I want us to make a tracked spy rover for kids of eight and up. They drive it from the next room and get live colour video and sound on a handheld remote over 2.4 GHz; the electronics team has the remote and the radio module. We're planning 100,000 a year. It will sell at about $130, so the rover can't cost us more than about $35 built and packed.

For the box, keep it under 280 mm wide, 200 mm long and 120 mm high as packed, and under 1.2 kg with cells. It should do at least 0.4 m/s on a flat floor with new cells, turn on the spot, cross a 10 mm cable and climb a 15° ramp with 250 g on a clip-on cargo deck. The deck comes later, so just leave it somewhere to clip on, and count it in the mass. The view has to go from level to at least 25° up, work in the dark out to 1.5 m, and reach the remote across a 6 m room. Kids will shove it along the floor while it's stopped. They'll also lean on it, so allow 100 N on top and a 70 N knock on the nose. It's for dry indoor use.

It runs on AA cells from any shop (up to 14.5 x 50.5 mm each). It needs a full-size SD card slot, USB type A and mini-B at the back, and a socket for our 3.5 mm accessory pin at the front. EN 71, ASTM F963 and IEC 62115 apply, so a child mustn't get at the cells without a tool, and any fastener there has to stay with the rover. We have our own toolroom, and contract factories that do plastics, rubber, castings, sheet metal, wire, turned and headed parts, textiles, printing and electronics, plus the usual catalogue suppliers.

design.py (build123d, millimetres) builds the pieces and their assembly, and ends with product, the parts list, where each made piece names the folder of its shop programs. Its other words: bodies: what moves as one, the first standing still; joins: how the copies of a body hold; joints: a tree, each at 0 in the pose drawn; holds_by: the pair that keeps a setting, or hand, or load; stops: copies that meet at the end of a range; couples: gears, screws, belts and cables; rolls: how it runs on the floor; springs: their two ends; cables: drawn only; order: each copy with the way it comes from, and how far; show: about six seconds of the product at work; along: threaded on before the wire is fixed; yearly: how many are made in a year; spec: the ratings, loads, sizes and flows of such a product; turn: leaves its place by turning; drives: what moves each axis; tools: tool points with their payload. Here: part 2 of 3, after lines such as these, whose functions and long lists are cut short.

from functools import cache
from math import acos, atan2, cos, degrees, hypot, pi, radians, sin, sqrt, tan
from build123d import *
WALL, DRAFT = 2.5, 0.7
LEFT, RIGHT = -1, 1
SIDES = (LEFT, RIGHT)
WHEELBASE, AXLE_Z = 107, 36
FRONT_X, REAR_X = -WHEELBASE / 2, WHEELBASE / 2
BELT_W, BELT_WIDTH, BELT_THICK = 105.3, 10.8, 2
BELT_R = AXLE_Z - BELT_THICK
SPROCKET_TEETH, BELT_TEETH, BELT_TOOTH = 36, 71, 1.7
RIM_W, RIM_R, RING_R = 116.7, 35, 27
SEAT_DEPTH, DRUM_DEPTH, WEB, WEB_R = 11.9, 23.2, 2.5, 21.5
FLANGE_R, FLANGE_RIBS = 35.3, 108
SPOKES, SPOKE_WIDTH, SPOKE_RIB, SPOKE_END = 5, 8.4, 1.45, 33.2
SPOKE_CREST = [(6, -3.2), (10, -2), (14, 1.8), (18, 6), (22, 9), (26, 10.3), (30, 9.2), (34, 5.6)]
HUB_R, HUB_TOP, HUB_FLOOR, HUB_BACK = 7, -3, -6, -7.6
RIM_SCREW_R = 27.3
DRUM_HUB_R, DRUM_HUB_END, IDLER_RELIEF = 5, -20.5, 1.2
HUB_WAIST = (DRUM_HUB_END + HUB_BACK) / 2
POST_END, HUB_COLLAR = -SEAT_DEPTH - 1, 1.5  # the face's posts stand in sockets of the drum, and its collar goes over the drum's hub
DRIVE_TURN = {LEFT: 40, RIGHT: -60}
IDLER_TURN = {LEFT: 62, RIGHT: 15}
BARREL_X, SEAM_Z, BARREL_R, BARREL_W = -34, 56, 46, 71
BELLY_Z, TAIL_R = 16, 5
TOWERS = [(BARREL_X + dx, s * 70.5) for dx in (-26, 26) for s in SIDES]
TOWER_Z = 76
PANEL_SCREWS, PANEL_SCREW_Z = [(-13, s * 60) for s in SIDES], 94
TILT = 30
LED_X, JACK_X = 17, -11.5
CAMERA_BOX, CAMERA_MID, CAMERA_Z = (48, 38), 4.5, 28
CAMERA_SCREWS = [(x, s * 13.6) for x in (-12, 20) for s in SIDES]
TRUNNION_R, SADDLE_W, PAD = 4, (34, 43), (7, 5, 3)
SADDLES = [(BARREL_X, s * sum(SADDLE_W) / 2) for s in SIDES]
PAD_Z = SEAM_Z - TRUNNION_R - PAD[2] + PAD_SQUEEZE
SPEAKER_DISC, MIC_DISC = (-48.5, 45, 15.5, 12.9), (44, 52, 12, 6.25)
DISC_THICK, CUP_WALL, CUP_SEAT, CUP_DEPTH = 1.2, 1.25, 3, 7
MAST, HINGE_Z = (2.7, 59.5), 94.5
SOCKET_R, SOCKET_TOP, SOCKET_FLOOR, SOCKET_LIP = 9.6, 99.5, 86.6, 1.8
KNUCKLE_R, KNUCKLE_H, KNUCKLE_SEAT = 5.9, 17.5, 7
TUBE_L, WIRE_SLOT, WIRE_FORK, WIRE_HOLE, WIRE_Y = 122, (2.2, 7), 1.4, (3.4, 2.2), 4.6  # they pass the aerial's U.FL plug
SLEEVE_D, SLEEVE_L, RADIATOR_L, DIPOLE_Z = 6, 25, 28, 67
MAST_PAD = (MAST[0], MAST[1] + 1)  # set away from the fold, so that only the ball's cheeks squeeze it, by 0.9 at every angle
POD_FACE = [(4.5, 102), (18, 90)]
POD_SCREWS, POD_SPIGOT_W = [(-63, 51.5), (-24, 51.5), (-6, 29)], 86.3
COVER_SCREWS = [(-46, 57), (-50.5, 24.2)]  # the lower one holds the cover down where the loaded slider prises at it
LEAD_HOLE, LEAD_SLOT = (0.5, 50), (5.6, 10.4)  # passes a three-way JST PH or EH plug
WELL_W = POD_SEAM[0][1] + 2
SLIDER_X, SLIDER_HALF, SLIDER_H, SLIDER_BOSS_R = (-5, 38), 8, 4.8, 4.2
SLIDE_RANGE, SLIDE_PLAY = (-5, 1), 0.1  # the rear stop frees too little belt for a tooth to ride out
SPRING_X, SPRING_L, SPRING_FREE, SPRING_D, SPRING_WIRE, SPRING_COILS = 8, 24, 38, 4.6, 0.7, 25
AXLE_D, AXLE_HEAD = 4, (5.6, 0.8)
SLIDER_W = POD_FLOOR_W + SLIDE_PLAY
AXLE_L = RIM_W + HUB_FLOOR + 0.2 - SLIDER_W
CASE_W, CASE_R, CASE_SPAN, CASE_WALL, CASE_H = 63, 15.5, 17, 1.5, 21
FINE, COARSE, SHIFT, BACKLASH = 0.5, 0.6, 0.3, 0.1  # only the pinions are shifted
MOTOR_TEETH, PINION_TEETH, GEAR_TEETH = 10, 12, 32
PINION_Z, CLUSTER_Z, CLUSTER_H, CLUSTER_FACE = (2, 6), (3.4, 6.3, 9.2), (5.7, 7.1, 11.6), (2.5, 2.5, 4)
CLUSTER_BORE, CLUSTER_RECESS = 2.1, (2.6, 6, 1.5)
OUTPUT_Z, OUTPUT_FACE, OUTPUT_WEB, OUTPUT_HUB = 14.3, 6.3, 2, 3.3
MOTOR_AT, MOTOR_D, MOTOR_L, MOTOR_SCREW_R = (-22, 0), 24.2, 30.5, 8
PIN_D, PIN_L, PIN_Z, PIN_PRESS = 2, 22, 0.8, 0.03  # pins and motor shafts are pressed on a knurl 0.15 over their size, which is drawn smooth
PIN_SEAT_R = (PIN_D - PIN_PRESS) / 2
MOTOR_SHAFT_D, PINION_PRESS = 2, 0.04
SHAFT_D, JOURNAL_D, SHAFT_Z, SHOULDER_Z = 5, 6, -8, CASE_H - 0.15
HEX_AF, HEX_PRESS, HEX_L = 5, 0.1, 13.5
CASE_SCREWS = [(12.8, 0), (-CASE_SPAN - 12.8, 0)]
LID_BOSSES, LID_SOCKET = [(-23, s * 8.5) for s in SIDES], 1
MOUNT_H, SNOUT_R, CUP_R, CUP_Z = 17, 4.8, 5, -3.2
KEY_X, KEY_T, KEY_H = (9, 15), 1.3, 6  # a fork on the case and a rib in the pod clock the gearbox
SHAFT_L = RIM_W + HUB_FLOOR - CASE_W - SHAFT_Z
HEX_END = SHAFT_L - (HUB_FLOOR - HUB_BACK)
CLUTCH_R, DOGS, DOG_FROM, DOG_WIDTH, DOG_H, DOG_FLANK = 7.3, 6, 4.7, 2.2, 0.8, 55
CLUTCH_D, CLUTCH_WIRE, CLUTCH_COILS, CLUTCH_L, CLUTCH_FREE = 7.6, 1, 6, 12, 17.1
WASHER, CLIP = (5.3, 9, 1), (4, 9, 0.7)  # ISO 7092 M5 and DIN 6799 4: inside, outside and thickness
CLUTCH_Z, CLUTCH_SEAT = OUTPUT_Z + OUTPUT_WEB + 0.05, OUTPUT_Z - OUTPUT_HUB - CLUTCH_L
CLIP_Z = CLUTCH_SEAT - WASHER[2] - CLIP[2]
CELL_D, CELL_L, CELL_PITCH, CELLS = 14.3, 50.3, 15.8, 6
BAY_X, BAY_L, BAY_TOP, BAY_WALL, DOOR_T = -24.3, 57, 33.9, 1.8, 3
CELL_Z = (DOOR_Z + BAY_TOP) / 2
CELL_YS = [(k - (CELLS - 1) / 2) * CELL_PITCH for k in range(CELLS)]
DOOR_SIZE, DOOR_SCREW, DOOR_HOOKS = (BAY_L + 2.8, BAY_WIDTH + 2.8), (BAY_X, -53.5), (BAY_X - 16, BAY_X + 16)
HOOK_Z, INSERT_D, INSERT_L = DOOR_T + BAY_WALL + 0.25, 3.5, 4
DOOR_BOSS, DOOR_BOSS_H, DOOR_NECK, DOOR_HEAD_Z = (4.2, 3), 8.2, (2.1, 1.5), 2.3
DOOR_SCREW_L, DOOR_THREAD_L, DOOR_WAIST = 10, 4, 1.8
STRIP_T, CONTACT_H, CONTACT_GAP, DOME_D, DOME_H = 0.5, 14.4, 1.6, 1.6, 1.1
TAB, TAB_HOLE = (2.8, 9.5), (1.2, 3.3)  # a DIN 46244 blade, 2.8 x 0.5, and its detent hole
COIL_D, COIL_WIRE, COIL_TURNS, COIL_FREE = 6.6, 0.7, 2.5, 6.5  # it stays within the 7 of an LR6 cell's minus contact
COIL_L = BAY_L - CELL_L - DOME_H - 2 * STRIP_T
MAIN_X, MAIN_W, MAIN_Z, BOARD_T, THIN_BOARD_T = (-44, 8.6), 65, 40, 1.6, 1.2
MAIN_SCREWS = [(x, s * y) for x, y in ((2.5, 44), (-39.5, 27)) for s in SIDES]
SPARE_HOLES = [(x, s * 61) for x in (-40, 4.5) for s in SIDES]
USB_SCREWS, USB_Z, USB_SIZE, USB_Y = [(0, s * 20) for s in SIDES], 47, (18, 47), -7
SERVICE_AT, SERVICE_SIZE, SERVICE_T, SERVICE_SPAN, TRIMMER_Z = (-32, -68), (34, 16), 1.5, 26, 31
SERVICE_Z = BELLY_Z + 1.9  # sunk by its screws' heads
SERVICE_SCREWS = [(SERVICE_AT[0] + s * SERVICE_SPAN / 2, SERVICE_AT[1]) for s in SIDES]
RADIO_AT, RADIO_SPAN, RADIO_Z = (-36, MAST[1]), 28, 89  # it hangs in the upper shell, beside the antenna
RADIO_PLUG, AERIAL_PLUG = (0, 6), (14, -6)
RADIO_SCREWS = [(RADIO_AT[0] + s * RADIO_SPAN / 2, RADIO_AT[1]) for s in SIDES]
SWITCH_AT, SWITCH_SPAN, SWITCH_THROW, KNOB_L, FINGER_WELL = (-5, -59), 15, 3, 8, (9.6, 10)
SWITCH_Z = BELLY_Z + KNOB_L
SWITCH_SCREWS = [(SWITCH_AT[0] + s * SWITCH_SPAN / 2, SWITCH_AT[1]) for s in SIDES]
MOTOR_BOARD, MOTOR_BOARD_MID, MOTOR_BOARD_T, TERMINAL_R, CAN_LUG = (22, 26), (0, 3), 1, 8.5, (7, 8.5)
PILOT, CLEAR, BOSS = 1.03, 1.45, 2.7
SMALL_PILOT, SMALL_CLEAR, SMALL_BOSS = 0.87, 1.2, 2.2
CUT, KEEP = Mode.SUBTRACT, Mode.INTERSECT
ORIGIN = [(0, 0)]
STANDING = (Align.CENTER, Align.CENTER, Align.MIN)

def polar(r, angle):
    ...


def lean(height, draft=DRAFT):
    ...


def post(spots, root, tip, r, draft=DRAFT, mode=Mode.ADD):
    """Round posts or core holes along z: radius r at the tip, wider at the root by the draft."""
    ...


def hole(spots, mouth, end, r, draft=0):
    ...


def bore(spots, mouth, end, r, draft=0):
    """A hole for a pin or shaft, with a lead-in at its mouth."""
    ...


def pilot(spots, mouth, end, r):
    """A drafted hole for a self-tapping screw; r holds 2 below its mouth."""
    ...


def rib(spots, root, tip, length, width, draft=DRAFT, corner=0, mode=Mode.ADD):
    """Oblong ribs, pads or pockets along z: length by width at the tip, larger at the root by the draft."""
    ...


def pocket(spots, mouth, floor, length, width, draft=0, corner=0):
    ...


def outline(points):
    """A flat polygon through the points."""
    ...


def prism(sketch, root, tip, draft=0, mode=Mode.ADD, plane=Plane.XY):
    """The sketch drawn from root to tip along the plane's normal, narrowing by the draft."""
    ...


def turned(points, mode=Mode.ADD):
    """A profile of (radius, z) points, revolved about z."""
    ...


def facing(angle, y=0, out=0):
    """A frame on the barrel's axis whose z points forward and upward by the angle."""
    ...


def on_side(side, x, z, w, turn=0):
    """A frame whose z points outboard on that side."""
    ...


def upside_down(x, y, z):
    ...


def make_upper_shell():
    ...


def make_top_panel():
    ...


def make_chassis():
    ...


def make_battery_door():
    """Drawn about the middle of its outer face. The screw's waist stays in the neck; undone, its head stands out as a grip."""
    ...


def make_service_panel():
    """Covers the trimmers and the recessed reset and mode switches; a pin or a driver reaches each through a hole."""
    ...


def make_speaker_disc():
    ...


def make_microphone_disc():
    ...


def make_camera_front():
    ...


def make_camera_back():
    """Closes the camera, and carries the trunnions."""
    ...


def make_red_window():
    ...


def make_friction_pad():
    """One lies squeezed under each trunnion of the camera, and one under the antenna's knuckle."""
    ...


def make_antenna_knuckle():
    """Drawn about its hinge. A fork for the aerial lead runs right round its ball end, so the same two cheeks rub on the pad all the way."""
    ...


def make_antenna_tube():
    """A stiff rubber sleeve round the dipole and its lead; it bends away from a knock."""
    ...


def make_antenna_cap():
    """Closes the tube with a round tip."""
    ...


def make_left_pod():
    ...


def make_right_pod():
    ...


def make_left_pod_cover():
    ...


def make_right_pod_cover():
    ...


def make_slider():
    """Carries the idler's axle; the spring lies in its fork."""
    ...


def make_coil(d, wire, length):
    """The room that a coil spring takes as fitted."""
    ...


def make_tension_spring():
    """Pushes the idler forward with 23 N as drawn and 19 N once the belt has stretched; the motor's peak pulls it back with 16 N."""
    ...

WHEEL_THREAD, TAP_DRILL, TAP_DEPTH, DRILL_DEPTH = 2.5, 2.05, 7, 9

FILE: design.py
def tapped_end(length):
    """The M2.5 hole for the wheel screw."""
    major, minor = WHEEL_THREAD / 2, TAP_DRILL / 2
    steps = [(0, 0), (major, 0), (major, TAP_DEPTH), (minor, TAP_DEPTH), (minor, DRILL_DEPTH), (0, DRILL_DEPTH + minor / tan(radians(59)))]
    turned([(r, length - depth) for r, depth in steps], CUT)


def axle_profile():
    (head, high), r = AXLE_HEAD, AXLE_D / 2
    return [(0, 0.2), (head / 2 - 0.2, 0.2), (head / 2, 0.4), (head / 2, high + 0.2), (r, high + 0.2), (r, AXLE_L - 0.2), (r - 0.2, AXLE_L), (0, AXLE_L)]


def make_idler_axle():
    with BuildPart() as axle:
        turned(axle_profile())
        tapped_end(AXLE_L)
    return axle.part


# ---------------------------------------------------------------- gearbox


def meeting(a, ra, b, rb):
    """The point that lies ra from a and rb from b, to the left of the way from a to b."""
    span = hypot(b[0] - a[0], b[1] - a[1])
    turn = degrees(atan2(b[1] - a[1], b[0] - a[0]) + acos((ra * ra + span * span - rb * rb) / (2 * ra * span)))
    return tuple(u + v for u, v in zip(a, polar(ra, turn)))


def centres(module, teeth):
    """The distance between a shifted pinion and its wheel."""
    return module * ((teeth + GEAR_TEETH) / 2 + 0.95 * SHIFT)


PIN_A = meeting((0, 0), centres(COARSE, PINION_TEETH), MOTOR_AT, centres(FINE, MOTOR_TEETH))
PIN_B = (PIN_A[0] - sqrt(centres(FINE, PINION_TEETH) ** 2 - (2 * PIN_A[1]) ** 2), -PIN_A[1])
CLUSTER_AT = [PIN_A, PIN_B, PIN_A]
RATIO = GEAR_TEETH / MOTOR_TEETH * (GEAR_TEETH / PINION_TEETH) ** 3


def gear_turns(output):
    """Angles at which pinion, clusters and output gear stand in mesh."""
    places, turns = [MOTOR_AT, *CLUSTER_AT, (0, 0)], [output]
    for k in (3, 2, 1, 0):
        teeth = PINION_TEETH if k else MOTOR_TEETH
        toward = degrees(atan2(places[k][1] - places[k + 1][1], places[k][0] - places[k + 1][0]))
        turns.insert(0, toward + 180 + 180 / teeth - (turns[0] - toward) * GEAR_TEETH / teeth)
    return turns


@cache
def involute(module, teeth, shift):
    """A 20 degree spur gear with a tooth on +x, and fully rounded roots."""
    pitch, pressure = module * teeth / 2, radians(20)
    base, tip, root = pitch * cos(pressure), pitch + module * (1 + shift), pitch - module * (1.25 - shift)
    unroll = lambda r: tan(acos(base / r)) - acos(base / r)
    thick = module * (radians(90) + 2 * shift * tan(pressure)) - BACKLASH / 2
    half = lambda r: degrees(thick / 2 / pitch + unroll(pitch) - unroll(max(r, base)))
    start = max(base, root + 0.4 * module)
    with BuildSketch() as gear:
        with BuildLine():
            for k in range(teeth):
                at = lambda r, way, n=k: polar(r, 360 * n / teeth + way * half(r))
                for way in (-1, 1):
                    ThreePointArc(at(start, way), at((start + tip) / 2, way), at(tip, way))
                Line(at(tip, -1), at(tip, 1))
                ThreePointArc(at(start, 1), polar(root, 360 * (k + 0.5) / teeth), at(start, -1, k + 1))
        make_face()
    return gear.sketch


def make_motor_pinion():
    """Pressed onto the knurl of the motor's shaft."""
    height = PINION_Z[1] - PINION_Z[0]
    with BuildPart() as pinion:
        prism(involute(FINE, MOTOR_TEETH, SHIFT), 0, height)
        bore(ORIGIN, 0, height, (MOTOR_SHAFT_D - PINION_PRESS) / 2)
    return pinion.part


def make_cluster(stage, module):
    face, height = CLUSTER_FACE[stage], CLUSTER_H[stage]
    with BuildPart() as cluster:
        prism(involute(FINE, GEAR_TEETH, 0), 0, face)
        prism(involute(module, PINION_TEETH, SHIFT), face, height)
        bore(ORIGIN, 0, height, CLUSTER_BORE / 2)
    return cluster.part


def make_cluster_gear():
    return make_cluster(0, FINE)


def make_second_cluster_gear():
    return make_cluster(1, FINE)


def cluster_recess():
    hub, rim, depth = CLUSTER_RECESS
    with BuildPart() as recess:
        turned([(hub, 0), (rim, 0), (rim - 0.2, depth), (hub + 0.2, depth)])
    return recess.part


def make_last_cluster_gear():
    with BuildPart() as cluster:
        add(make_cluster(2, COARSE))
        add(cluster_recess(), mode=CUT)
    return cluster.part


def dogs(depth, start, end):
    """The clutch's radial teeth, hanging from z = 0."""
    half, run = DOG_WIDTH / 2, 1 / tan(radians(DOG_FLANK))
    section = outline([(s * (half + z * run), z) for s, z in ((1, 0), (1, -depth), (-1, -depth), (-1, 0))])
    with BuildPart() as dog:
        prism(section, start, end, plane=Plane.YZ)
    with BuildPart() as ring:
        with PolarLocations(0, DOGS):
            add(dog.part)
    return ring.part


def make_output_gear():
    """Free on the shaft. The spring presses its grooves onto the clutch disc's teeth; it backs off them under overload."""
    with BuildPart() as gear:
        prism(involute(COARSE, GEAR_TEETH, 0), 0, OUTPUT_FACE)
        hole(ORIGIN, OUTPUT_FACE, OUTPUT_WEB, CLUTCH_R + 0.15, DRAFT)
        with Locations((0, 0, CLUTCH_Z - OUTPUT_Z)):
            add(dogs(DOG_H + 0.1, DOG_FROM - 0.2, CLUTCH_R + 0.02), mode=CUT)
        post(ORIGIN, 0, -OUTPUT_HUB, CLUTCH_D / 2 + 0.3)
        bore(ORIGIN, -OUTPUT_HUB, OUTPUT_WEB, SHAFT_D / 2 + 0.1)
    return gear.part


def make_clutch_disc():
    """Pressed onto the shaft's knurl, up to the shoulder, which takes the spring's thrust."""
    height = SHOULDER_Z - CLUTCH_Z
    with BuildPart() as disc:
        post(ORIGIN, 0, 2, CLUTCH_R - lean(2))
        post(ORIGIN, 2, height, 4.4)
        add(dogs(DOG_H, DOG_FROM, CLUTCH_R - 0.15))
        bore(ORIGIN, 0, height, SHAFT_D / 2 - 0.04)
    return disc.part


def make_clutch_spring():
    return make_coil(CLUTCH_D, CLUTCH_WIRE, CLUTCH_L)


def shaft_profile():
    r, journal, spigot, shoulder = SHAFT_D / 2, JOURNAL_D / 2, AXLE_D / 2, SHOULDER_Z - SHAFT_Z
    outer_end = [(journal, HEX_END - 0.5), (journal - 0.5, HEX_END), (spigot, HEX_END), (spigot, SHAFT_L - 0.2), (spigot - 0.2, SHAFT_L), (0, SHAFT_L)]
    return [(0, 0), (r - 0.4, 0), (r, 0.4), (r, shoulder), (journal, shoulder), *outer_end]


def clip_groove():
    """From and to, along the shaft."""
    return CLIP_Z - SHAFT_Z, CLIP_Z - SHAFT_Z + CLIP[2] + 0.05


def hexagon(across):
    with BuildSketch() as sketch:
        RegularPolygon(across / 2, 6, major_radius=False)
    return sketch.sketch


def make_drive_shaft():
    """Grooved for the clip and knurled for the clutch disc. The wheel is pressed onto its hexagon, and the wheel screw seats on its end."""
    with BuildPart() as flats:
        post(ORIGIN, HEX_END - HEX_L, HEX_END, JOURNAL_D, 0)
        prism(hexagon(HEX_AF), HEX_END - HEX_L, HEX_END, mode=CUT)
    with BuildPart() as shaft:
        turned(shaft_profile())
        add(flats.part, mode=CUT)
        low, high = clip_groove()
        turned([(CLIP[0] / 2, low), (SHAFT_D, low), (SHAFT_D, high), (CLIP[0] / 2, high)], CUT)
        tapped_end(SHAFT_L)
    return shaft.part


def case_outline(inset=0):
    with BuildSketch() as sketch:
        with Locations((-CASE_SPAN / 2, 0)):
            SlotCenterToCenter(CASE_SPAN, 2 * (CASE_R - inset))
    return sketch.sketch


def motor_screws():
    return [(MOTOR_AT[0], s * MOTOR_SCREW_R) for s in SIDES]


def make_gear_case():
    """One case serves both sides. A cup on the output axis holds the clutch spring and the inner bearing."""
    fork, fork_l, bearing_end = [(sum(KEY_X) / 2, 0)], KEY_X[1] - KEY_X[0], SHAFT_Z - 0.15
    with BuildPart() as case:
        prism(case_outline(), CASE_H, 0, DRAFT)
        prism(case_outline(CASE_WALL), CASE_H, CASE_WALL, DRAFT, CUT)
        post(CASE_SCREWS, CASE_WALL, CASE_H, SMALL_BOSS)
        post([PIN_A], CASE_WALL, CLUSTER_Z[0] - 0.1, 2.2)
        post([PIN_B], CASE_WALL, CLUSTER_Z[1] - 0.1, 2.2)
        post(ORIGIN, 0, CUP_Z - CASE_WALL, CUP_R + CASE_WALL)
        post(ORIGIN, CUP_Z, bearing_end - CASE_WALL, 4.2)
        post(ORIGIN, bearing_end, -MOUNT_H, BOSS)
        rib(fork, 0, -KEY_H, fork_l - 0.4, KEY_T + 3.8)
        pocket(fork, -KEY_H, 0, fork_l + 0.4, KEY_T + 0.15, 0.55)
        pocket(fork, -KEY_H, 1 - KEY_H, fork_l + 0.4, KEY_T + 0.2, 25)
        hole(ORIGIN, CASE_WALL, CUP_Z, CUP_R, DRAFT)
        bore([PIN_A], CLUSTER_Z[0] - 0.1, PIN_Z, PIN_SEAT_R)
        bore([PIN_B], CLUSTER_Z[1] - 0.1, PIN_Z, PIN_SEAT_R)
        bore(ORIGIN, CUP_Z, bearing_end, SHAFT_D / 2 + 0.1, DRAFT)
        pilot(ORIGIN, -MOUNT_H, bearing_end - CASE_WALL, PILOT)
        pilot(CASE_SCREWS, CASE_H, CASE_H - 8, SMALL_PILOT)
        bore([MOTOR_AT], 0, CASE_WALL, 3.3)
        hole(motor_screws(), 0, CASE_WALL, 1.1)
    return case.part


def make_gear_lid():
    """Drawn on its joint face. Its snout is the outer bearing; snout and bosses find their seats in the pod cover."""
    cover, pin_end = POD_FACE[1][1] - CASE_W - CASE_H, PIN_Z + PIN_L + 0.3 - CASE_H
    boss, stop = cover - WALL + LID_SOCKET, CLUSTER_Z[1] + CLUSTER_H[1] + 0.15 - CASE_H
    with BuildPart() as lid:
        prism(case_outline(CASE_WALL + 0.15), 0, -1)
        prism(case_outline(CASE_WALL + 1.15), 0, -1, mode=CUT)
        hole(CASE_SCREWS, 0, -1, SMALL_BOSS + 0.4)
        prism(case_outline(), 0, CASE_WALL)
        post(ORIGIN, CASE_WALL, cover + 2, SNOUT_R - 0.05)
        post(LID_BOSSES, CASE_WALL, boss, BOSS)
        post(LID_BOSSES, 0, -3.8, BOSS - 0.1)
        post([PIN_A, PIN_B], CASE_WALL, pin_end + 1.1, 2.1)
        post([PIN_B], 0, stop, 2.2)
        bore([PIN_A], 0, pin_end, PIN_D / 2 + 0.05)
        bore([PIN_B], stop, pin_end, PIN_D / 2 + 0.05, DRAFT)
        bore(ORIGIN, 0, cover + 2, JOURNAL_D / 2 + 0.1, DRAFT)
        pilot(LID_BOSSES, boss, -2.6, PILOT)
        hole(CASE_SCREWS, 0, CASE_WALL, SMALL_CLEAR)
    return lid.part


# ---------------------------------------------------------------- wheels and belts; z = 0 is the joint between face and drum


def rim_screws():
    return [polar(RIM_SCREW_R, 360 * k / SPOKES) for k in range(SPOKES)]


def spoke_outline(inset):
    with BuildSketch() as sketch:
        with Locations((SPOKE_END / 2, 0)):
            SlotOverall(SPOKE_END - 2 * inset, SPOKE_WIDTH - 2 * inset)
    return sketch.sketch


def make_wheel_face():
    """A dished rim and five open spokes, which sweep out from the sunken hub and bow over the rim."""
    with BuildPart() as sweep_of_spokes:
        with BuildSketch(Plane.XZ):
            with BuildLine():
                crest = Spline(*SPOKE_CREST)
                Polyline(crest @ 1, (SPOKE_CREST[-1][0], 1), (RING_R + 1, 1), (RING_R + 1, 0), (RING_R, 0), (HUB_R, HUB_BACK), (SPOKE_CREST[0][0], HUB_BACK), crest @ 0)
            make_face()
        revolve(axis=Axis.Z)
    with BuildPart() as spoke:
        prism(spoke_outline(0), HUB_BACK, 11, 0.55)
        prism(spoke_outline(SPOKE_RIB - 2 * lean(11 - HUB_BACK, 0.55) + 0.15), 11, HUB_BACK, 0.55, CUT)
        add(sweep_of_spokes.part.rotate(Axis.Z, 180), mode=KEEP)
    with BuildPart() as face:
        with BuildSketch(Plane.XZ) as rim:
            Polygon((RING_R, 0), (RIM_R, 0), (RIM_R - 0.1, 5.3), (32.6, 5.3), (31, 2.6), (RING_R + 0.1, 2), align=None)
            fillet(rim.vertices().group_by(Axis.Y)[-1], 0.9)
        revolve(axis=Axis.Z)
        with PolarLocations(0, SPOKES):
            add(spoke.part)
        post(ORIGIN, HUB_BACK, HUB_TOP, HUB_R + 0.1)
        hole(ORIGIN, HUB_TOP, HUB_FLOOR, 4.1, 3)
        post(ORIGIN, HUB_BACK, HUB_BACK - HUB_COLLAR, HUB_R - 0.4)
        bore(ORIGIN, HUB_BACK - HUB_COLLAR, HUB_BACK, DRUM_HUB_R + 0.07)
        hole(ORIGIN, HUB_FLOOR, HUB_BACK, AXLE_D / 2 + 0.1)
        post(rim_screws(), 1.2, POST_END, SMALL_BOSS)
        pilot(rim_screws(), POST_END, -0.5, SMALL_PILOT)
        post([polar(29.6, 360 * (k + 0.5) / SPOKES) for k in range(SPOKES)], 2, 2.8, 0.7, 20)
    return face.part


def notched(r, count, top, bottom, depth):
    """A circle with flat-sided notches, the first on +x."""
    step, wide, narrow = 360 / count, degrees(top / 2 / r), degrees(bottom / 2 / (r - depth))
    with BuildSketch() as sketch:
        with BuildLine():
            for k in range(count):
                a = k * step
                Polyline(polar(r, a - wide), polar(r - depth, a - narrow), polar(r - depth, a + narrow), polar(r, a + wide))
                ThreePointArc(polar(r, a + wide), polar(r, a + step / 2), polar(r, a + step - wide))
        make_face()
    return sketch.sketch


@cache
def drum_flange():
    """What both drums share: the finely ribbed inner flange, the spoked web and the hub."""
    web = -SEAT_DEPTH - WEB
    with BuildPart() as flange:
        ribs = [Plane.XY.offset(z) * notched(FLANGE_R - less, FLANGE_RIBS, 1.1 + less, 0.6 + less, 0.6) for z, less in ((web, 0), (-DRUM_DEPTH, 0.2))]
        loft(ribs, ruled=True)
        hole(ORIGIN, -DRUM_DEPTH, web, FLANGE_R - 3.5, 1)
        with BuildSketch(Plane.XY.offset(web)):
            Circle(FLANGE_R + 0.1)
            Circle(WEB_R, mode=CUT)
            with PolarLocations(RIM_SCREW_R / 2, SPOKES):
                Rectangle(RIM_SCREW_R, 6.5)
            Circle(HUB_R)
        extrude(amount=WEB)
        post(rim_screws(), web, web - 2.4, 3.6)
        hole(rim_screws(), web - 2.4, web, 2.4, 2)
        hole(rim_screws(), web, -SEAT_DEPTH, SMALL_CLEAR)
        hole(rim_screws(), -SEAT_DEPTH, POST_END, SMALL_BOSS + 0.1, 25)
        post(ORIGIN, -SEAT_DEPTH, HUB_BACK, DRUM_HUB_R)
        post(ORIGIN, web, DRUM_HUB_END, DRUM_HUB_R)
        with PolarLocations(RIM_SCREW_R / 2 + 0.3, SPOKES):
            add(web_rib(web))
    return flange.part


def web_rib(web):
    with BuildPart() as stiffener:
        rib(ORIGIN, web, web - 2, RIM_SCREW_R - 6.8, 1.5)
    return stiffener.part


def belt_seat(toothed):
    with BuildPart() as seat:
        if toothed:
            ends = ((-SEAT_DEPTH, 0), (0, 0.12))
            loft([Plane.XY.offset(z) * notched(BELT_R - less, SPROCKET_TEETH, 3.2 + 2 * less, 1.8 + 2 * less, BELT_TOOTH + 0.15) for z, less in ends], ruled=True)
        else:
            post(ORIGIN, -SEAT_DEPTH, 0, BELT_R - BELT_TOOTH - lean(SEAT_DEPTH))
        hole(ORIGIN, 0, -SEAT_DEPTH, RIM_SCREW_R + SMALL_BOSS + 0.85, DRAFT)
    return seat.part


def make_drive_drum():
    """Pressed onto the shaft's hexagon, whose flats bear 6 MPa at the motor's peak. The socket is tightest halfway, and its draft runs out to the shaft's size."""
    with BuildPart() as drum:
        add(drum_flange())
        add(belt_seat(True))
        for mouth in (DRUM_HUB_END, HUB_BACK):
            prism(hexagon(HEX_AF - HEX_PRESS + 2 * lean(mouth - HUB_WAIST, 0.55)), mouth, HUB_WAIST, 0.55, CUT)
        hole(ORIGIN, DRUM_HUB_END, DRUM_HUB_END + 0.8, HEX_AF / 2 - 0.1, 45)
    return drum.part


def make_idler_drum():
    """Its flange is cut back, so that it clears the pod's well when the wheel rocks on its axle."""
    with BuildPart() as drum:
        add(drum_flange())
        add(belt_seat(False))
        hole(ORIGIN, -DRUM_DEPTH, IDLER_RELIEF - DRUM_DEPTH, FLANGE_R + 1)
        for mouth in (DRUM_HUB_END, HUB_BACK):
            bore(ORIGIN, mouth, HUB_WAIST, AXLE_D / 2 + 0.05, 0.55)
    return drum.part


def belt_stations():
    """A frame at each tooth, on the belt's inner face, with x pointing outward. The pitch is the sprocket's, along the middle of the band."""
    r, stations = BELT_R + BELT_THICK / 2, []
    loop = 2 * (WHEELBASE + pi * r)
    for k in range(-(BELT_TEETH // 2), BELT_TEETH // 2 + 1):
        along = abs(k) * loop / BELT_TEETH
        straight = min(max(along - pi * r / 2, 0), WHEELBASE)
        angle = degrees((along - straight) / r) * (1 if k > 0 else -1)
        x, y = polar(BELT_R, angle)
        stations.append(Location((REAR_X - straight + x, y), angle))
    return stations


def make_belt():
    """Polyurethane rubber, 95 Shore A. It is drawn as moulded; the tensioner stretches it by 1%, and the idler then stands 2 further forward"""
    with BuildPart() as belt:
        with BuildSketch():
            SlotCenterToCenter(WHEELBASE, 2 * AXLE_Z)
            SlotCenterToCenter(WHEELBASE, 2 * BELT_R, mode=CUT)
            with Locations(*belt_stations()):
                Polygon((0.4, -1.4), (0.4, 1.4), (0.4 - BELT_TOOTH, 0.9), (-BELT_TOOTH, 0.45), (-BELT_TOOTH, -0.45), (0.4 - BELT_TOOTH, -0.9), align=None)
                Polygon((BELT_THICK - 0.4, 0), (BELT_THICK + 0.2, -0.6), (BELT_THICK + 0.2, 0.6), align=None, mode=CUT)
        extrude(amount=BELT_WIDTH)
    return belt.part


# ---------------------------------------------------------------- battery contacts, drawn flat side down with x pointing up in the bay


def contact_width(cells):
    return cells * CELL_PITCH - CONTACT_GAP


def domes(cells):
    return [(0, (k - (cells - 1) / 2) * CELL_PITCH) for k in range(cells)]


def make_contact(cells):
    """A plate with a dome for each cell, which meets a plus pole or lies within a spring; a single one has a blade for its lead."""
    with BuildPart() as contact:
        with BuildSketch():
            Rectangle(CONTACT_H, contact_width(cells))
            if cells == 1:
                with Locations((CONTACT_H / 2, 0)):
                    Rectangle(2 * TAB[1], TAB[0])
                with Locations((CONTACT_H / 2 + TAB[1] - TAB_HOLE[1], 0)):
                    Circle(TAB_HOLE[0] / 2, mode=CUT)
        extrude(amount=STRIP_T)
        post(domes(cells), STRIP_T, STRIP_T + DOME_H, DOME_D / 2, 45)
        hole(domes(cells), 0, DOME_H, DOME_D / 2, 45)
    return contact.part


def make_battery_link():
    return make_contact(2)


def make_battery_terminal():
    return make_contact(1)


def make_battery_spring():
    """Presses on a cell's minus end with 4 to 10 N, over the IEC lengths of 49.2 to 50.5. Its 46 of live wire make 0.024 ohm."""
    return make_coil(COIL_D, COIL_WIRE, COIL_L)


# ---------------------------------------------------------------- circuit boards, bare

SADDLE_SLOT, POST_HOLE_R = (-26.5, SADDLE_W[0] - 1, SADDLE_W[1] + 1), 2.8
USB_X = MAIN_X[1] - USB_SIZE[0] / 2
TRIMMER_SIZE, CAMERA_BOARD = (34, 16), (43.5, 33.6)
MOTOR_BOSS_R = 3.5
CARD_PEGS = [([(-14.5, 11.5)], 0.55), ([(-14.5, -9.5)], 0.8)]  # of the SD card socket

# Where the sockets stand on their boards
MAIN_PLUGS = {
    "battery": (-33, -56.5), "speaker": (-33, -48), "left motor": (-5, -60), "right motor": (-17.5, -60), "trimmers": (3, -32),
    "usb": (-22, -17), "camera": (-22, 0), "microphone": (-33, 49.5), "bump": (-33, 57), "radio": (-13, 60.5),
}
USB_PLUG, TRIMMER_PLUG, CAMERA_PLUG, BUMP_PLUG, MOTOR_LEADS = (-4, 10), (0, 0), (5, 0), (-4.5, 9.5), (0, 13.6)


def main_board_outline():
    (front, rear), (end, near, far) = MAIN_X, SADDLE_SLOT
    half = [(rear, MAIN_W), (front, MAIN_W), (front, far), (end, far), (end, near), (front, near)]
    return [*half, *[(x, -y) for x, y in half[::-1]]]


def oblong(size, x=0, y=0):
    return [(x + i * size[0] / 2, y + j * size[1] / 2) for i, j in ((1, 1), (-1, 1), (-1, -1), (1, -1))]


def make_board(points, thickness, holes):
    with BuildPart() as board:
        with BuildSketch() as plan:
            add(outline(points))
            fillet(plan.vertices(), 1)
        extrude(amount=thickness)
        for spots, r in holes:
            hole(spots, 0, thickness, r)
    return board.part


def make_main_board():
    return make_board(main_board_outline(), BOARD_T, [(MAIN_SCREWS + SPARE_HOLES, SMALL_CLEAR), (USB_SCREWS, POST_HOLE_R), *CARD_PEGS])


def make_usb_board():
    return make_board(oblong(USB_SIZE), THIN_BOARD_T, [([(x - USB_X, y) for x, y in USB_SCREWS], SMALL_CLEAR)])


def make_trimmer_board():
    return make_board(oblong(TRIMMER_SIZE), THIN_BOARD_T, [([(s * SERVICE_SPAN / 2, 0) for s in SIDES], SMALL_CLEAR)])


def make_camera_board():
    return make_board(oblong(CAMERA_BOARD, CAMERA_MID), THIN_BOARD_T, [(CAMERA_SCREWS, SMALL_CLEAR)])


def make_motor_board():
    return make_board(oblong(MOTOR_BOARD, *MOTOR_BOARD_MID), MOTOR_BOARD_T, [(ORIGIN, MOTOR_BOSS_R + 0.2), ([*[(s * TERMINAL_R, 0) for s in SIDES], CAN_LUG], 0.8)])


# ---------------------------------------------------------------- bought parts

RECEPTACLE_L = 8


def make_motor():
    """A 280 can motor, with its face on z = 0; the third lug is the can's."""
    with BuildPart() as motor:
        post(ORIGIN, 0, -MOTOR_L, MOTOR_D / 2, 0)
        fillet(motor.edges().sort_by(Axis.Z)[-1], 1)
        post(ORIGIN, 0, 1.5, 3.2, 0)
        post(ORIGIN, -MOTOR_L, -MOTOR_L - 2, MOTOR_BOSS_R, 0)
        post([*[(s * TERMINAL_R, 0) for s in SIDES], (CAN_LUG[0], -CAN_LUG[1])], -MOTOR_L, -MOTOR_L - 2, 0.75, 0)
        hole(ORIGIN, 1.5, -MOTOR_L - 1, MOTOR_SHAFT_D / 2 + 0.02)
        hole(ORIGIN, -4.5, 4.5 - MOTOR_L, 7.8)
        hole([(0, s * MOTOR_SCREW_R) for s in SIDES], 0, -3.5, 1)
    return motor.part


def make_motor_rotor():
    r = MOTOR_SHAFT_D / 2
    with BuildPart() as rotor:
        turned([(0, -MOTOR_L - 0.95), (r, -MOTOR_L - 0.95), (r, PINION_Z[1] - 0.2), (r - 0.2, PINION_Z[1]), (0, PINION_Z[1])])
        post(ORIGIN, -4.6, 4.6 - MOTOR_L, 7.5, 0)
    return rotor.part


def make_speaker():
    with BuildPart() as speaker:
        turned([(0, -1), (9.5, 0), (11.5, 0), (11.5, -2.2), (7, -3.4), (7, -6), (0, -6)])
    return speaker.part


def make_microphone():
    with BuildPart() as microphone:
        post(ORIGIN, 0, -4.5, 4.85, 0)
        post([(0, s * 1.3) for s in SIDES], -4.5, -6, 0.3, 0)
    return microphone.part


def make_radio():
    """A screened module with an eight-way JST PH socket and a U.FL socket."""
    with BuildPart() as radio:
        rib(ORIGIN, 0, 1.2, RADIO_SPAN + 6, 18, 0, 1.5)
        rib([(0, -2.7)], 1.2, 5, RADIO_SPAN - 6, 11.6, 0, 0.8)
        rib([RADIO_PLUG], 1.2, 7.2, 17.9, 4.5, 0)
        post([AERIAL_PLUG], 1.2, 2.45, 1, 0)
        hole([(s * RADIO_SPAN / 2, 0) for s in SIDES], 0, 1.2, SMALL_CLEAR)
    return radio.part


def make_dipole():
    """A quarter-wave sleeve, with the lead's core standing on beyond it as the other arm."""
    r = SLEEVE_D / 2
    with BuildPart() as dipole:
        turned([(0, 0), (r - 0.5, 0), (r, 1), (r, SLEEVE_L), (0.5, SLEEVE_L), (0.5, SLEEVE_L + RADIATOR_L), (0, SLEEVE_L + RADIATOR_L)])
    return dipole.part


def make_receptacle():
    """A flag receptacle on a terminal's blade, drawn about the blade's tip."""
    with BuildPart() as receptacle:
        rib([(-2.5, 0)], -0.4, STRIP_T + 0.9, 8, TAB[0] + 1, 0)
        with Locations((0.3, 0, STRIP_T / 2 + 0.25)):
            Cylinder(1.1, RECEPTACLE_L, rotation=(-90, 0, 0), align=STANDING)
        pocket([(-3.3, 0)], 0, STRIP_T, 6.8, TAB[0] + 0.1)
    return receptacle.part


def make_washer():
    inside, outside, thick = WASHER
    with BuildPart() as washer:
        post(ORIGIN, 0, thick, outside / 2, 0)
        hole(ORIGIN, 0, thick, inside / 2)
    return washer.part


def make_clip():
    inside, outside, thick = CLIP
    with BuildPart() as clip:
        post(ORIGIN, 0, thick, outside / 2, 0)
        hole(ORIGIN, 0, thick, inside / 2)
        pocket([(outside / 2, 0)], 0, thick, outside, 3.34)
    return clip.part


def make_power_switch():
    with BuildPart() as switch:
        rib(ORIGIN, 0, 0.5, SWITCH_SPAN + 4.6, 5.8, 0, 0.8)
        rib(ORIGIN, 0.5, 5.5, 10.2, 5.8, 0)
        rib([(x, 0) for x in (-3, 0, 3)], 5.5, 8, 0.5, 1.6, 0)
        pocket(ORIGIN, 0, 0.8, 3 + SWITCH_THROW, 3.1)
        pocket(ORIGIN, 0.8, 3, 5 + SWITCH_THROW, 4.1)
        hole([(s * SWITCH_SPAN / 2, 0) for s in SIDES], 0, 0.5, SMALL_CLEAR)
    return switch.part


def make_switch_knob():
    with BuildPart() as knob:
        rib(ORIGIN, 0.85, 2.95, 5, 4, 0)
        rib(ORIGIN, 0.85, -KNOB_L, 3, 3, 0)
    return knob.part


def make_camera_module():
    with BuildPart() as module:
        rib(ORIGIN, 0, 6, 10, 10, 0, 0.8)
        post(ORIGIN, 6, 17.3, 4, 0)
        hole(ORIGIN, 17.3, 16.5, 1.8, 55)
    return module.part


def make_infrared_led():
    with BuildPart() as led:
        post(ORIGIN, 0, 11.2, 4, 0)
        fillet(led.edges().sort_by(Axis.Z)[-1], 3.9)
        post(ORIGIN, 0, 1.8, 4.5, 0)
    return led.part


def make_bump_switch():
    with BuildPart() as switch:
        rib(ORIGIN, 0, 3.6, 6, 6, 0, 0.4)
        post(ORIGIN, 3.6, 8.5, 1.6, 1)
    return switch.part


def make_cell():
    r = CELL_D / 2
    with BuildPart() as cell:
        turned([(0, 0), (r - 0.4, 0), (r, 0.5), (r, CELL_L - 1.7), (r - 0.4, CELL_L - 1.2), (2.55, CELL_L - 1.2), (2.55, CELL_L), (0, CELL_L)])
    return cell.part


def make_pin(length):
    r = PIN_D / 2
    with BuildPart() as pin:
        turned([(0, 0), (r - 0.2, 0), (r, 0.2), (r, length - 0.2), (r - 0.2, length), (0, length)])
    return pin.part


def make_insert():
    with BuildPart() as insert:
        post(ORIGIN, 0, -INSERT_L, INSERT_D / 2, 0)
        hole(ORIGIN, 0, -INSERT_L, 1.25)
    return insert.part


SCREW_HEADS, SECURITY_HEAD = {2: (4, 1.6), 2.2: (4.2, 1.83), 2.5: (5, 2.1), 2.6: (4.9, 2.16)}, (5.6, 2)
WHEEL_SCREW_L, HINGE_PIN_L = 6, 17

@cache
def make_screw(d, length, point=0.8, security=False):
    """A pan head screw with a cross recess, or with the triangular one of the wheel screws."""
    head, high = SECURITY_HEAD if security else SCREW_HEADS[d]
    tip = d / 10 if point > 0.5 else 0.38 * d
    with BuildPart() as screw:
        turned([(0, -length), (tip, -length), (d / 2, point * d - length), (d / 2, 0), (head / 2, 0), (head / 2, 0.55 * high), (head / 3, high), (0, high)])
        with BuildSketch(Plane.XY.offset(high)):
            if security:
                RegularPolygon(1.5, 3, rotation=30)
            else:
                Rectangle(0.5 * head, 0.5)
                Rectangle(0.5, 0.5 * head)
        extrude(amount=-0.6 * high, mode=CUT)
    return screw.part


def make_door_screw():
    """A captive screw: its thread is driven through the door's neck once, and then can't come back by itself."""
    waist = DOOR_THREAD_L - DOOR_SCREW_L
    with BuildPart() as screw:
        add(make_screw(2.5, DOOR_SCREW_L, 0.12))
        turned([(DOOR_WAIST / 2, 0), (2, 0), (2, waist), (DOOR_WAIST / 2, waist)], CUT)
    return screw.part


# ---------------------------------------------------------------- places

CAMERA = facing(TILT)
CAMERA_PARTS_Z = CAMERA_Z + THIN_BOARD_T
HINGE = Location((*MAST, HINGE_Z))
SIDE_VIEW = Rotation(90, 0, 0)


def at(frame, x=0, y=0, z=0, turn=0):
    return frame * Location((x, y, z), (0, 0, turn))


def under(frame, x=0, y=0, z=0):
    return frame * upside_down(x, y, z)


def gearbox(side):
    return on_side(side, REAR_X, AXLE_Z, CASE_W)


def drive_wheel(side):
    return on_side(side, REAR_X, AXLE_Z, RIM_W, DRIVE_TURN[side])


def idler_wheel(side):
    return on_side(side, FRONT_X, AXLE_Z, RIM_W, IDLER_TURN[side])


def tensioner(side):
    return on_side(side, FRONT_X, AXLE_Z, SLIDER_W)


def disc_place(disc, z=0):
    return facing(disc[1], disc[0], BARREL_R + z)


def in_bay(k, y, gap=0):
    """A frame on the end wall that cell k has its minus end at; z points into the bay."""
    way = 1 if k % 2 else -1
    return Plane((BAY_X - way * (BAY_L / 2 - gap), y, CELL_Z), x_dir=(0, 0, 1), z_dir=(way, 0, 0)).location


def motor_place(side):
    return at(gearbox(side), *MOTOR_AT, turn=0 if side == RIGHT else 180)


def motor_board_place(side):
    return under(motor_place(side), z=-MOTOR_L)


def blade_tip(y):
    return at(in_bay(CELLS - 1, y), CONTACT_H / 2 + TAB[1])


WHEELS = [wheel(side) for side in SIDES for wheel in (drive_wheel, idler_wheel)]
TURNS = {side: gear_turns(DRIVE_TURN[side]) for side in SIDES}
TRIMMER = upside_down(*SERVICE_AT, TRIMMER_Z + THIN_BOARD_T)
RADIO = upside_down(*RADIO_AT, RADIO_Z)

if __name__ == "__main__":
    small, long, large = make_screw(2.2, 6), make_screw(2.2, 8), make_screw(2.6, 8)
    face, cluster, second_cluster, last_cluster = make_wheel_face(), make_cluster_gear(), make_second_cluster_gear(), make_last_cluster_gear()
    clutch_disc, clutch_spring, washer, clip = make_clutch_disc(), make_clutch_spring(), make_washer(), make_clip()
    case, lid, pinion, output_gear, shaft = make_gear_case(), make_gear_lid(), make_motor_pinion(), make_output_gear(), make_drive_shaft()
    drive_drum, idler_drum, belt = make_drive_drum(), make_idler_drum(), make_belt()
    slider, axle, spring, pad = make_slider(), make_idler_axle(), make_tension_spring(), make_friction_pad()
    motor, rotor, motor_board, pin = make_motor(), make_motor_rotor(), make_motor_board(), make_pin(PIN_L)
    link, terminal, coil, cell, receptacle = make_battery_link(), make_battery_terminal(), make_battery_spring(), make_cell(), make_receptacle()
    assembly = Compound(children=[
        Location((0, 0, 0)) * make_chassis(),  # Chassis-1
        Location((0, 0, 0)) * make_upper_shell(),  # Upper shell-1
        Location((0, 0, 0)) * make_top_panel(),  # Top panel-1
        Location((BAY_X, 0, BELLY_Z)) * make_battery_door(),  # Battery door-1
        Location((*SERVICE_AT, SERVICE_Z)) * make_service_panel(),  # Service panel-1
        disc_place(SPEAKER_DISC) * make_speaker_disc(),  # Speaker disc-1
        disc_place(MIC_DISC) * make_microphone_disc(),  # Microphone disc-1
        disc_place(SPEAKER_DISC, -CUP_SEAT) * make_speaker(),  # Speaker-1
        disc_place(MIC_DISC, -CUP_SEAT) * make_microphone(),  # Microphone-1
        CAMERA * make_camera_front(),  # Camera front-1
        CAMERA * make_camera_back(),  # Camera back-1
        CAMERA * make_red_window(),  # Red window-1
        at(CAMERA, z=CAMERA_Z) * make_camera_board(),  # Camera board-1
        at(CAMERA, z=CAMERA_PARTS_Z) * make_camera_module(),  # Camera module-1
        at(CAMERA, LED_X, 0, CAMERA_PARTS_Z) * make_infrared_led(),  # Infrared LED-1
        at(CAMERA, JACK_X, 0, CAMERA_PARTS_Z) * make_bump_switch(),  # Bump switch-1
        *[Location(place) * pad for place in (*[(x, y, PAD_Z) for x, y in SADDLES], (*MAST_PAD, SOCKET_FLOOR))],  # Friction pad
        HINGE * make_antenna_knuckle(),  # Antenna knuckle-1
        at(HINGE, z=KNUCKLE_SEAT) * make_antenna_tube(),  # Antenna tube-1
        at(HINGE, z=DIPOLE_Z) * make_dipole(),  # Dipole-1
        at(HINGE, z=KNUCKLE_SEAT + TUBE_L) * make_antenna_cap(),  # Antenna cap-1
        HINGE * Location((-HINGE_PIN_L / 2, 0, 0), (0, 90, 0)) * make_pin(HINGE_PIN_L),  # Hinge pin-1
        SIDE_VIEW * make_left_pod(),  # Left pod-1
        SIDE_VIEW * make_right_pod(),  # Right pod-1
        SIDE_VIEW * make_left_pod_cover(),  # Left pod cover-1
        SIDE_VIEW * make_right_pod_cover(),  # Right pod cover-1
        *[gearbox(s) * case for s in SIDES],  # Gear case
        *[at(gearbox(s), z=CASE_H) * lid for s in SIDES],  # Gear lid
        *[motor_place(s) * motor for s in SIDES],  # Motor
        *[at(gearbox(s), *MOTOR_AT, 0, TURNS[s][0]) * rotor for s in SIDES],  # Motor rotor
        *[motor_board_place(s) * motor_board for s in SIDES],  # Motor board
        *[at(gearbox(s), *MOTOR_AT, PINION_Z[0], TURNS[s][0]) * pinion for s in SIDES],  # Motor pinion
        *[at(gearbox(s), *CLUSTER_AT[0], CLUSTER_Z[0], TURNS[s][1]) * cluster for s in SIDES],  # Cluster gear
        *[at(gearbox(s), *CLUSTER_AT[1], CLUSTER_Z[1], TURNS[s][2]) * second_cluster for s in SIDES],  # Second cluster gear
        *[at(gearbox(s), *CLUSTER_AT[2], CLUSTER_Z[2], TURNS[s][3]) * last_cluster for s in SIDES],  # Last cluster gear
        *[at(gearbox(s), z=OUTPUT_Z, turn=DRIVE_TURN[s]) * output_gear for s in SIDES],  # Output gear
        *[at(gearbox(s), z=CLUTCH_Z, turn=DRIVE_TURN[s]) * clutch_disc for s in SIDES],  # Clutch disc
        *[at(gearbox(s), z=CLUTCH_SEAT) * clutch_spring for s in SIDES],  # Clutch spring
        *[at(gearbox(s), z=CLUTCH_SEAT - WASHER[2]) * washer for s in SIDES],  # Clutch washer
        *[at(gearbox(s), z=CLIP_Z) * clip for s in SIDES],  # Clutch clip
        *[at(gearbox(s), z=SHAFT_Z, turn=DRIVE_TURN[s]) * shaft for s in SIDES],  # Drive shaft
        *[at(gearbox(s), *spot, PIN_Z) * pin for s in SIDES for spot in (PIN_A, PIN_B)],  # Gear pin
        *[tensioner(s) * slider for s in SIDES],  # Slider
        *[tensioner(s) * axle for s in SIDES],  # Idler axle
        *[tensioner(s) * Location((SPRING_X, 0, SLIDER_H / 2), (0, 90, 0)) * spring for s in SIDES],  # Tension spring
        *[drive_wheel(s) * drive_drum for s in SIDES],  # Drive drum
        *[idler_wheel(s) * idler_drum for s in SIDES],  # Idler drum
        *[wheel * face for wheel in WHEELS],  # Wheel face
        *[on_side(s, 0, AXLE_Z, BELT_W) * belt for s in SIDES],  # Belt
        Location((0, 0, MAIN_Z)) * make_main_board(),  # Main board-1
        Location((USB_X, 0, USB_Z)) * make_usb_board(),  # USB board-1
        TRIMMER * make_trimmer_board(),  # Trimmer board-1
        RADIO * make_radio(),  # Radio module-1
        Location((*SWITCH_AT, SWITCH_Z)) * make_power_switch(),  # Power switch-1
        Location((SWITCH_AT[0] - SWITCH_THROW / 2, SWITCH_AT[1], SWITCH_Z)) * make_switch_knob(),  # Switch knob-1
        *[in_bay(k, CELL_YS[k] + CELL_PITCH / 2) * link for k in range(CELLS - 1)],  # Battery link
        *[in_bay(CELLS - 1, y) * terminal for y in (CELL_YS[0], CELL_YS[-1])],  # Battery terminal
        *[blade_tip(y) * receptacle for y in (CELL_YS[0], CELL_YS[-1])],  # Battery receptacle
        *[in_bay(k, y, STRIP_T) * coil for k, y in enumerate(CELL_YS)],  # Battery spring
        *[in_bay(k, y, STRIP_T + COIL_L) * cell for k, y in enumerate(CELL_YS)],  # Cell
        *[upside_down(x, y, TOWER_Z - 2) * large for x, y in TOWERS],  # Shell screw
        *[Location((x, y, PANEL_SCREW_Z)) * small for x, y in PANEL_SCREWS],  # Panel screw
        upside_down(*DOOR_SCREW, BELLY_Z + DOOR_BOSS_H) * make_insert(),  # Door insert-1
        upside_down(*DOOR_SCREW, BELLY_Z + DOOR_HEAD_Z) * make_door_screw(),  # Door screw-1
        *[upside_down(x, y, SERVICE_Z) * small for x, y in SERVICE_SCREWS],  # Service screw
        *[Location((x, y, MAIN_Z + BOARD_T)) * small for x, y in MAIN_SCREWS],  # Main board screw
        *[Location((x, y, USB_Z + THIN_BOARD_T)) * small for x, y in USB_SCREWS],  # USB board screw
        *[Location((x, y, TRIMMER_Z + THIN_BOARD_T)) * small for x, y in SERVICE_SCREWS],  # Trimmer board screw
        *[upside_down(x, y, RADIO_Z - 1.2) * small for x, y in RADIO_SCREWS],  # Radio screw
        *[Location((x, y, SWITCH_Z + 0.5)) * small for x, y in SWITCH_SCREWS],  # Switch screw
        *[under(CAMERA, x, y, CAMERA_Z - 1.6) * long for x, y in CAMERA_SCREWS],  # Camera screw
        *[on_side(s, x, z, POD_SPIGOT_W + 1.7) * large for s in SIDES for x, z in POD_SCREWS],  # Pod screw
        *[on_side(s, x, z, WELL_W) * large for s in SIDES for x, z in COVER_SCREWS],  # Front cover screw
        *[at(gearbox(s), x, y, POD_FACE[1][1] - CASE_W) * large for s in SIDES for x, y in LID_BOSSES],  # Rear cover screw
        *[under(gearbox(s), z=-MOUNT_H - 1.8) * large for s in SIDES],  # Gearbox screw
        *[at(gearbox(s), x, y, CASE_H + CASE_WALL) * small for s in SIDES for x, y in CASE_SCREWS],  # Lid screw
        *[at(gearbox(s), x, y, CASE_WALL) * make_screw(2, 4, 0.12) for s in SIDES for x, y in motor_screws()],  # Motor screw
        *[under(wheel, x, y, -SEAT_DEPTH - WEB) * long for wheel in WHEELS for x, y in rim_screws()],  # Rim screw
        *[at(wheel, z=HUB_FLOOR + 0.2 * (k % 2)) * make_screw(WHEEL_THREAD, WHEEL_SCREW_L, 0.12, True) for k, wheel in enumerate(WHEELS)],  # Wheel screw
    ])


# ---------------------------------------------------------------- product

DARK, BLUE_GREY, DRUM_GREY = "#2b2e2e plastic", "#4a515b plastic", "#434952 plastic"
SIDE_NAMES = {LEFT: "left", RIGHT: "right"}
UP, DOWN = [0, 0, 1], [0, 0, -1]


def made(name, material, finish, **more):
    return {name: {"folder": name.lower().replace(" ", "_"), "material": material, "finish": finish, **more}}


def bought(name, what, **more):
    return {name: {"bought": what, **more}}


def copies(name, count, first=1):
    return [f"{name}-{k}" for k in range(first, first + count)]


def one(name, side):
    return f"{name}-{1 if side == LEFT else 2}"


def share(name, side, count):
    """The copies of one side."""
    return copies(name, count, 1 if side == LEFT else count + 1)


def spot(frame, x=0, y=0, z=0):
    return [round(v, 3) for v in at(frame, x, y, z).position]


def way_of(frame, sign=1):
    return [round(sign * v, 4) for v in Plane(frame).z_dir]


def put(what, way=None, travel=40):
    step = {"put": [what] if isinstance(what, str) else what}
    return {**step, "from": way, "travel": travel} if way else step


def thread(length):
    return [{"male": False, "d": WHEEL_THREAD, "pitch": 0.45, "from": [0, 0, length], "to": [0, 0, length - TAP_DEPTH]}]


def clusters(s):
    return [one(name, s) for name in ("Cluster gear", "Second cluster gear", "Last cluster gear")]


def clutch(s):
    """In the order in which they go onto the shaft. They turn with it as one until the clutch slips"""
    return [one(name, s) for name in ("Clutch disc", "Output gear", "Clutch spring", "Clutch washer", "Clutch clip")]


def side_bodies(s):
    n = SIDE_NAMES[s]
    faces, screws, rim = share("Wheel face", s, 2), share("Wheel screw", s, 2), share("Rim screw", s, 2 * SPOKES)
    return {
        f"{n} drive wheel": [one("Drive shaft", s), *clutch(s), one("Drive drum", s), faces[0], screws[0], *rim[:SPOKES]],
        f"{n} slider": [one("Slider", s), one("Idler axle", s), screws[1]],
        f"{n} idler wheel": [one("Idler drum", s), faces[1], *rim[SPOKES:]],
        f"{n} rotor": [one("Motor rotor", s), one("Motor pinion", s)],
        f"{n} first gear": [one("Cluster gear", s)],
        f"{n} second gear": [one("Second cluster gear", s)],
        f"{n} third gear": [one("Last cluster gear", s)],
    }


def side_joints(s):
    n = SIDE_NAMES[s]
    hinge = lambda name, moves, place, on="frame": {"name": f"{n} {name}", "type": "hinge", "on": on, "moves": f"{n} {moves}", "at": place, "axis": [0, -1, 0]}
    return [
        hinge("drive", "drive wheel", spot(gearbox(s), z=CASE_H)),
        # The belt holds the slider against its spring; it reaches the front stop only with the belt off
        {"name": f"{n} tension", "type": "slide", "on": "frame", "moves": f"{n} slider", "at": spot(tensioner(s)), "axis": [1, 0, 0], "range": list(SLIDE_RANGE)},
        hinge("idler", "idler wheel", spot(idler_wheel(s), z=-SEAT_DEPTH), f"{n} slider"),
        hinge("motor", "rotor", spot(gearbox(s), *MOTOR_AT)),
        *[hinge(f"gear {k + 1}", f"{rank} gear", spot(gearbox(s), *CLUSTER_AT[k], CLUSTER_Z[k] + 3)) for k, rank in enumerate(("first", "second", "third"))],
    ]


def side_couples(s):
    n, stage = SIDE_NAMES[s], -GEAR_TEETH / PINION_TEETH
    train = [one("Motor pinion", s), *clusters(s), one("Output gear", s)]
    joints = [f"{n} {name}" for name in ("motor", "gear 1", "gear 2", "gear 3", "drive")]
    return [
        *[{"follows": joints[k], "drive": joints[k + 1], "ratio": stage if k else -GEAR_TEETH / MOTOR_TEETH, "between": train[k:k + 2]} for k in (3, 2, 1, 0)],
        {"follows": f"{n} idler", "drive": f"{n} drive", "between": [one("Idler drum", s), one("Drive drum", s)], "belt": one("Belt", s)},
    ]


def pod_steps(s):
    """Gears, clutch, pins, bores and the slider are greased as they go in."""
    n, out, inward = SIDE_NAMES[s], [0, s, 0], [0, -s, 0]
    pod = f"{n.title()} pod"
    return [
        {"group": f"{n} motor", "steps": [put([one("Motor", s), one("Motor rotor", s)]), put(one("Motor pinion", s), out, 10), put(one("Motor board", s), inward, 10)]},
        {"group": f"{n} shaft", "steps": [put(one("Drive shaft", s)), *[put(part, inward, 35) for part in clutch(s)[:-1]], put(clutch(s)[-1], [-1, 0, 0], 12)]},
        {"group": f"{n} gearbox", "steps": [
            put(one("Gear case", s)), put(f"@{n} motor", inward, 20), put(share("Motor screw", s, 2), out, 30), put(share("Gear pin", s, 2), out, 25),
            *[put(gear, out, 25) for gear in clusters(s)], put(f"@{n} shaft", out, 35),
            put(one("Gear lid", s), out, 40), put(share("Lid screw", s, 2), out),
        ]},
        {"group": f"{n} pod", "steps": [put(f"{pod}-1"), put(f"@{n} gearbox", out, 70), put(one("Gearbox screw", s), inward, 50)]},
        {"group": f"{n} slider", "steps": [put(one("Slider", s)), put(one("Idler axle", s), inward, 30)]},
        put(f"@{n} pod", out, 80), put(share("Pod screw", s, 3), out), put(f"@{n} slider", out), put(one("Tension spring", s), out),
        put(f"{pod} cover-1", out), put(share("Front cover screw", s, 2) + share("Rear cover screw", s, 2), out),
    ]


def wheel_steps(s):
    """The idler's bore is greased."""
    n, out, inward, steps = SIDE_NAMES[s], [0, s, 0], [0, -s, 0], []
    for k, drum in enumerate(("Drive drum", "Idler drum")):
        rim = share("Rim screw", s, 2 * SPOKES)[k * SPOKES:(k + 1) * SPOKES]
        group = f"{n} {drum.lower()}"
        steps += [{"group": group, "steps": [put(one(drum, s)), put(share("Wheel face", s, 2)[k], out, 20), put(rim, inward, 20)]}, put(f"@{group}", out)]
    # The belt is endless: with the idler on its rear stop, 14 N stretch it over the rims
    return [*steps, put(share("Wheel screw", s, 2), out), {"put": [one("Belt", s)], "in_place": "wound"}]


# Leads: their diameters, the radius of their bends in diameters, and the heights at which they run
POWER_D, MOTOR_LEAD_D, SIGNAL_D, COAX_D, FLEX_T, BEND = 1.3, 1, 0.8, 1.13, 0.3, 5.5
UNDER_BOARD, LOW_LOOP, HIGH_LOOP = 36.6, 57, 63
X, Y, Z = Vector(1, 0, 0), Vector(0, 1, 0), Vector(0, 0, 1)


def cable(d, colour, corners, body="frame", on_body=0):
    """A lead in straight runs, bent round each corner. The first corners may lie on a moving body."""
    points, last = [Vector(*corner) for corner in corners], len(corners) - 1
    runs = [b - a for a, b in zip(points, points[1:])]
    marks = [(0, points[0], runs[0])]
    for k in range(1, last):
        come, go = runs[k - 1], runs[k]
        reach = min(BEND * d * tan(radians(come.get_angle(go)) / 2), come.length * (0.9 if k == 1 else 0.48), go.length * (0.9 if k == last - 1 else 0.48))
        marks += [(k, points[k] - come.normalized() * reach, come), (k, points[k] + go.normalized() * reach, go)]
    marks.append((last, points[last], runs[-1]))
    through = [[body if k < on_body else "frame", [round(v, 2) for v in point], [round(v, 3) for v in way.normalized()]] for k, point, way in marks]
    return {"d": d, "finish": f"{colour} plastic", "through": through}


def loom(d, colours, corners, steps, **moving):
    """Wires side by side; steps gives the way from wire to wire at each corner."""
    middle = (len(colours) - 1) / 2
    return [cable(d, colour, [Vector(*corner) + step * (k - middle) for corner, step in zip(corners, steps)], **moving) for k, colour in enumerate(colours)]


def into_plug(name, loop=LOW_LOOP, dx=0):
    """The last two corners of a lead that comes down into a socket of the main board."""
    x, y = MAIN_PLUGS[name]
    return [(x + dx, y, loop), (x + dx, y, MAIN_Z + BOARD_T)]


def battery_leads():
    """One bought-in harness of 22 AWG wire: two receptacles, the switch and a JST XH plug. Red runs by way of the switch; black crosses the roof of the bay."""
    (x, plus, z), (_, minus, _) = (spot(blade_tip(y), 0.3, RECEPTACLE_L, STRIP_T) for y in (CELL_YS[0], CELL_YS[-1]))
    (sx, sy), lug = SWITCH_AT, SWITCH_Z + 7
    return [
        cable(POWER_D, "red", [(x, plus, z), (x, -54, z), (x + 3, -54, 34), (-18, -52, 33.5), (sx, -50.5, lug), (sx, sy + 0.8, lug)]),
        cable(POWER_D, "red", [(sx + 3, sy, lug + 1), (sx + 3, sy, UNDER_BOARD), (-14.8, -62, UNDER_BOARD), (-14.8, -73, UNDER_BOARD), (-14.8, -73, 60.5), *into_plug("battery", 60.5, 1.25)]),
        cable(POWER_D, "black", [(x, minus, z), (x, minus - 5, z), (x + 5, 21, UNDER_BOARD), (x + 5, -26, UNDER_BOARD), (x + 5, -33, LOW_LOOP), *into_plug("battery", dx=-1.25)]),
    ]


def motor_leads(s):
    """Along the motor, round the gear case, through the pod's hole and the chassis's notch; the right one goes on under the main board."""
    x, _, z = spot(motor_board_place(s), *MOTOR_LEADS)
    (hx, hz), name = LEAD_HOLE, f"{SIDE_NAMES[s]} motor"
    corners = [(x, CASE_W - MOTOR_L, z), (x, 42, z), (18, 56, 53), (18, 82, 53), (11, 91.5, hz), (hx, 93.5, hz), (hx, 68.5 if s == RIGHT else 74, hz)]
    corners, steps = [(a, s * w, b) for a, w, b in corners], [3 * X, 2 * X, *[1.1 * Z] * 4, 1.1 * (Z if s == LEFT else X)]
    if s == RIGHT:
        corners += [(hx, 68.5, UNDER_BOARD), (-22, 54, UNDER_BOARD), (-22, -52, UNDER_BOARD), (-18, -72.5, UNDER_BOARD), (-18, -72.5, LOW_LOOP)]
        steps += [1.1 * X] * 5
    return loom(MOTOR_LEAD_D, ["orange", "blue", "black"][::s], corners + into_plug(name), steps + [(2 if s == LEFT else 2.5) * X] * 2)
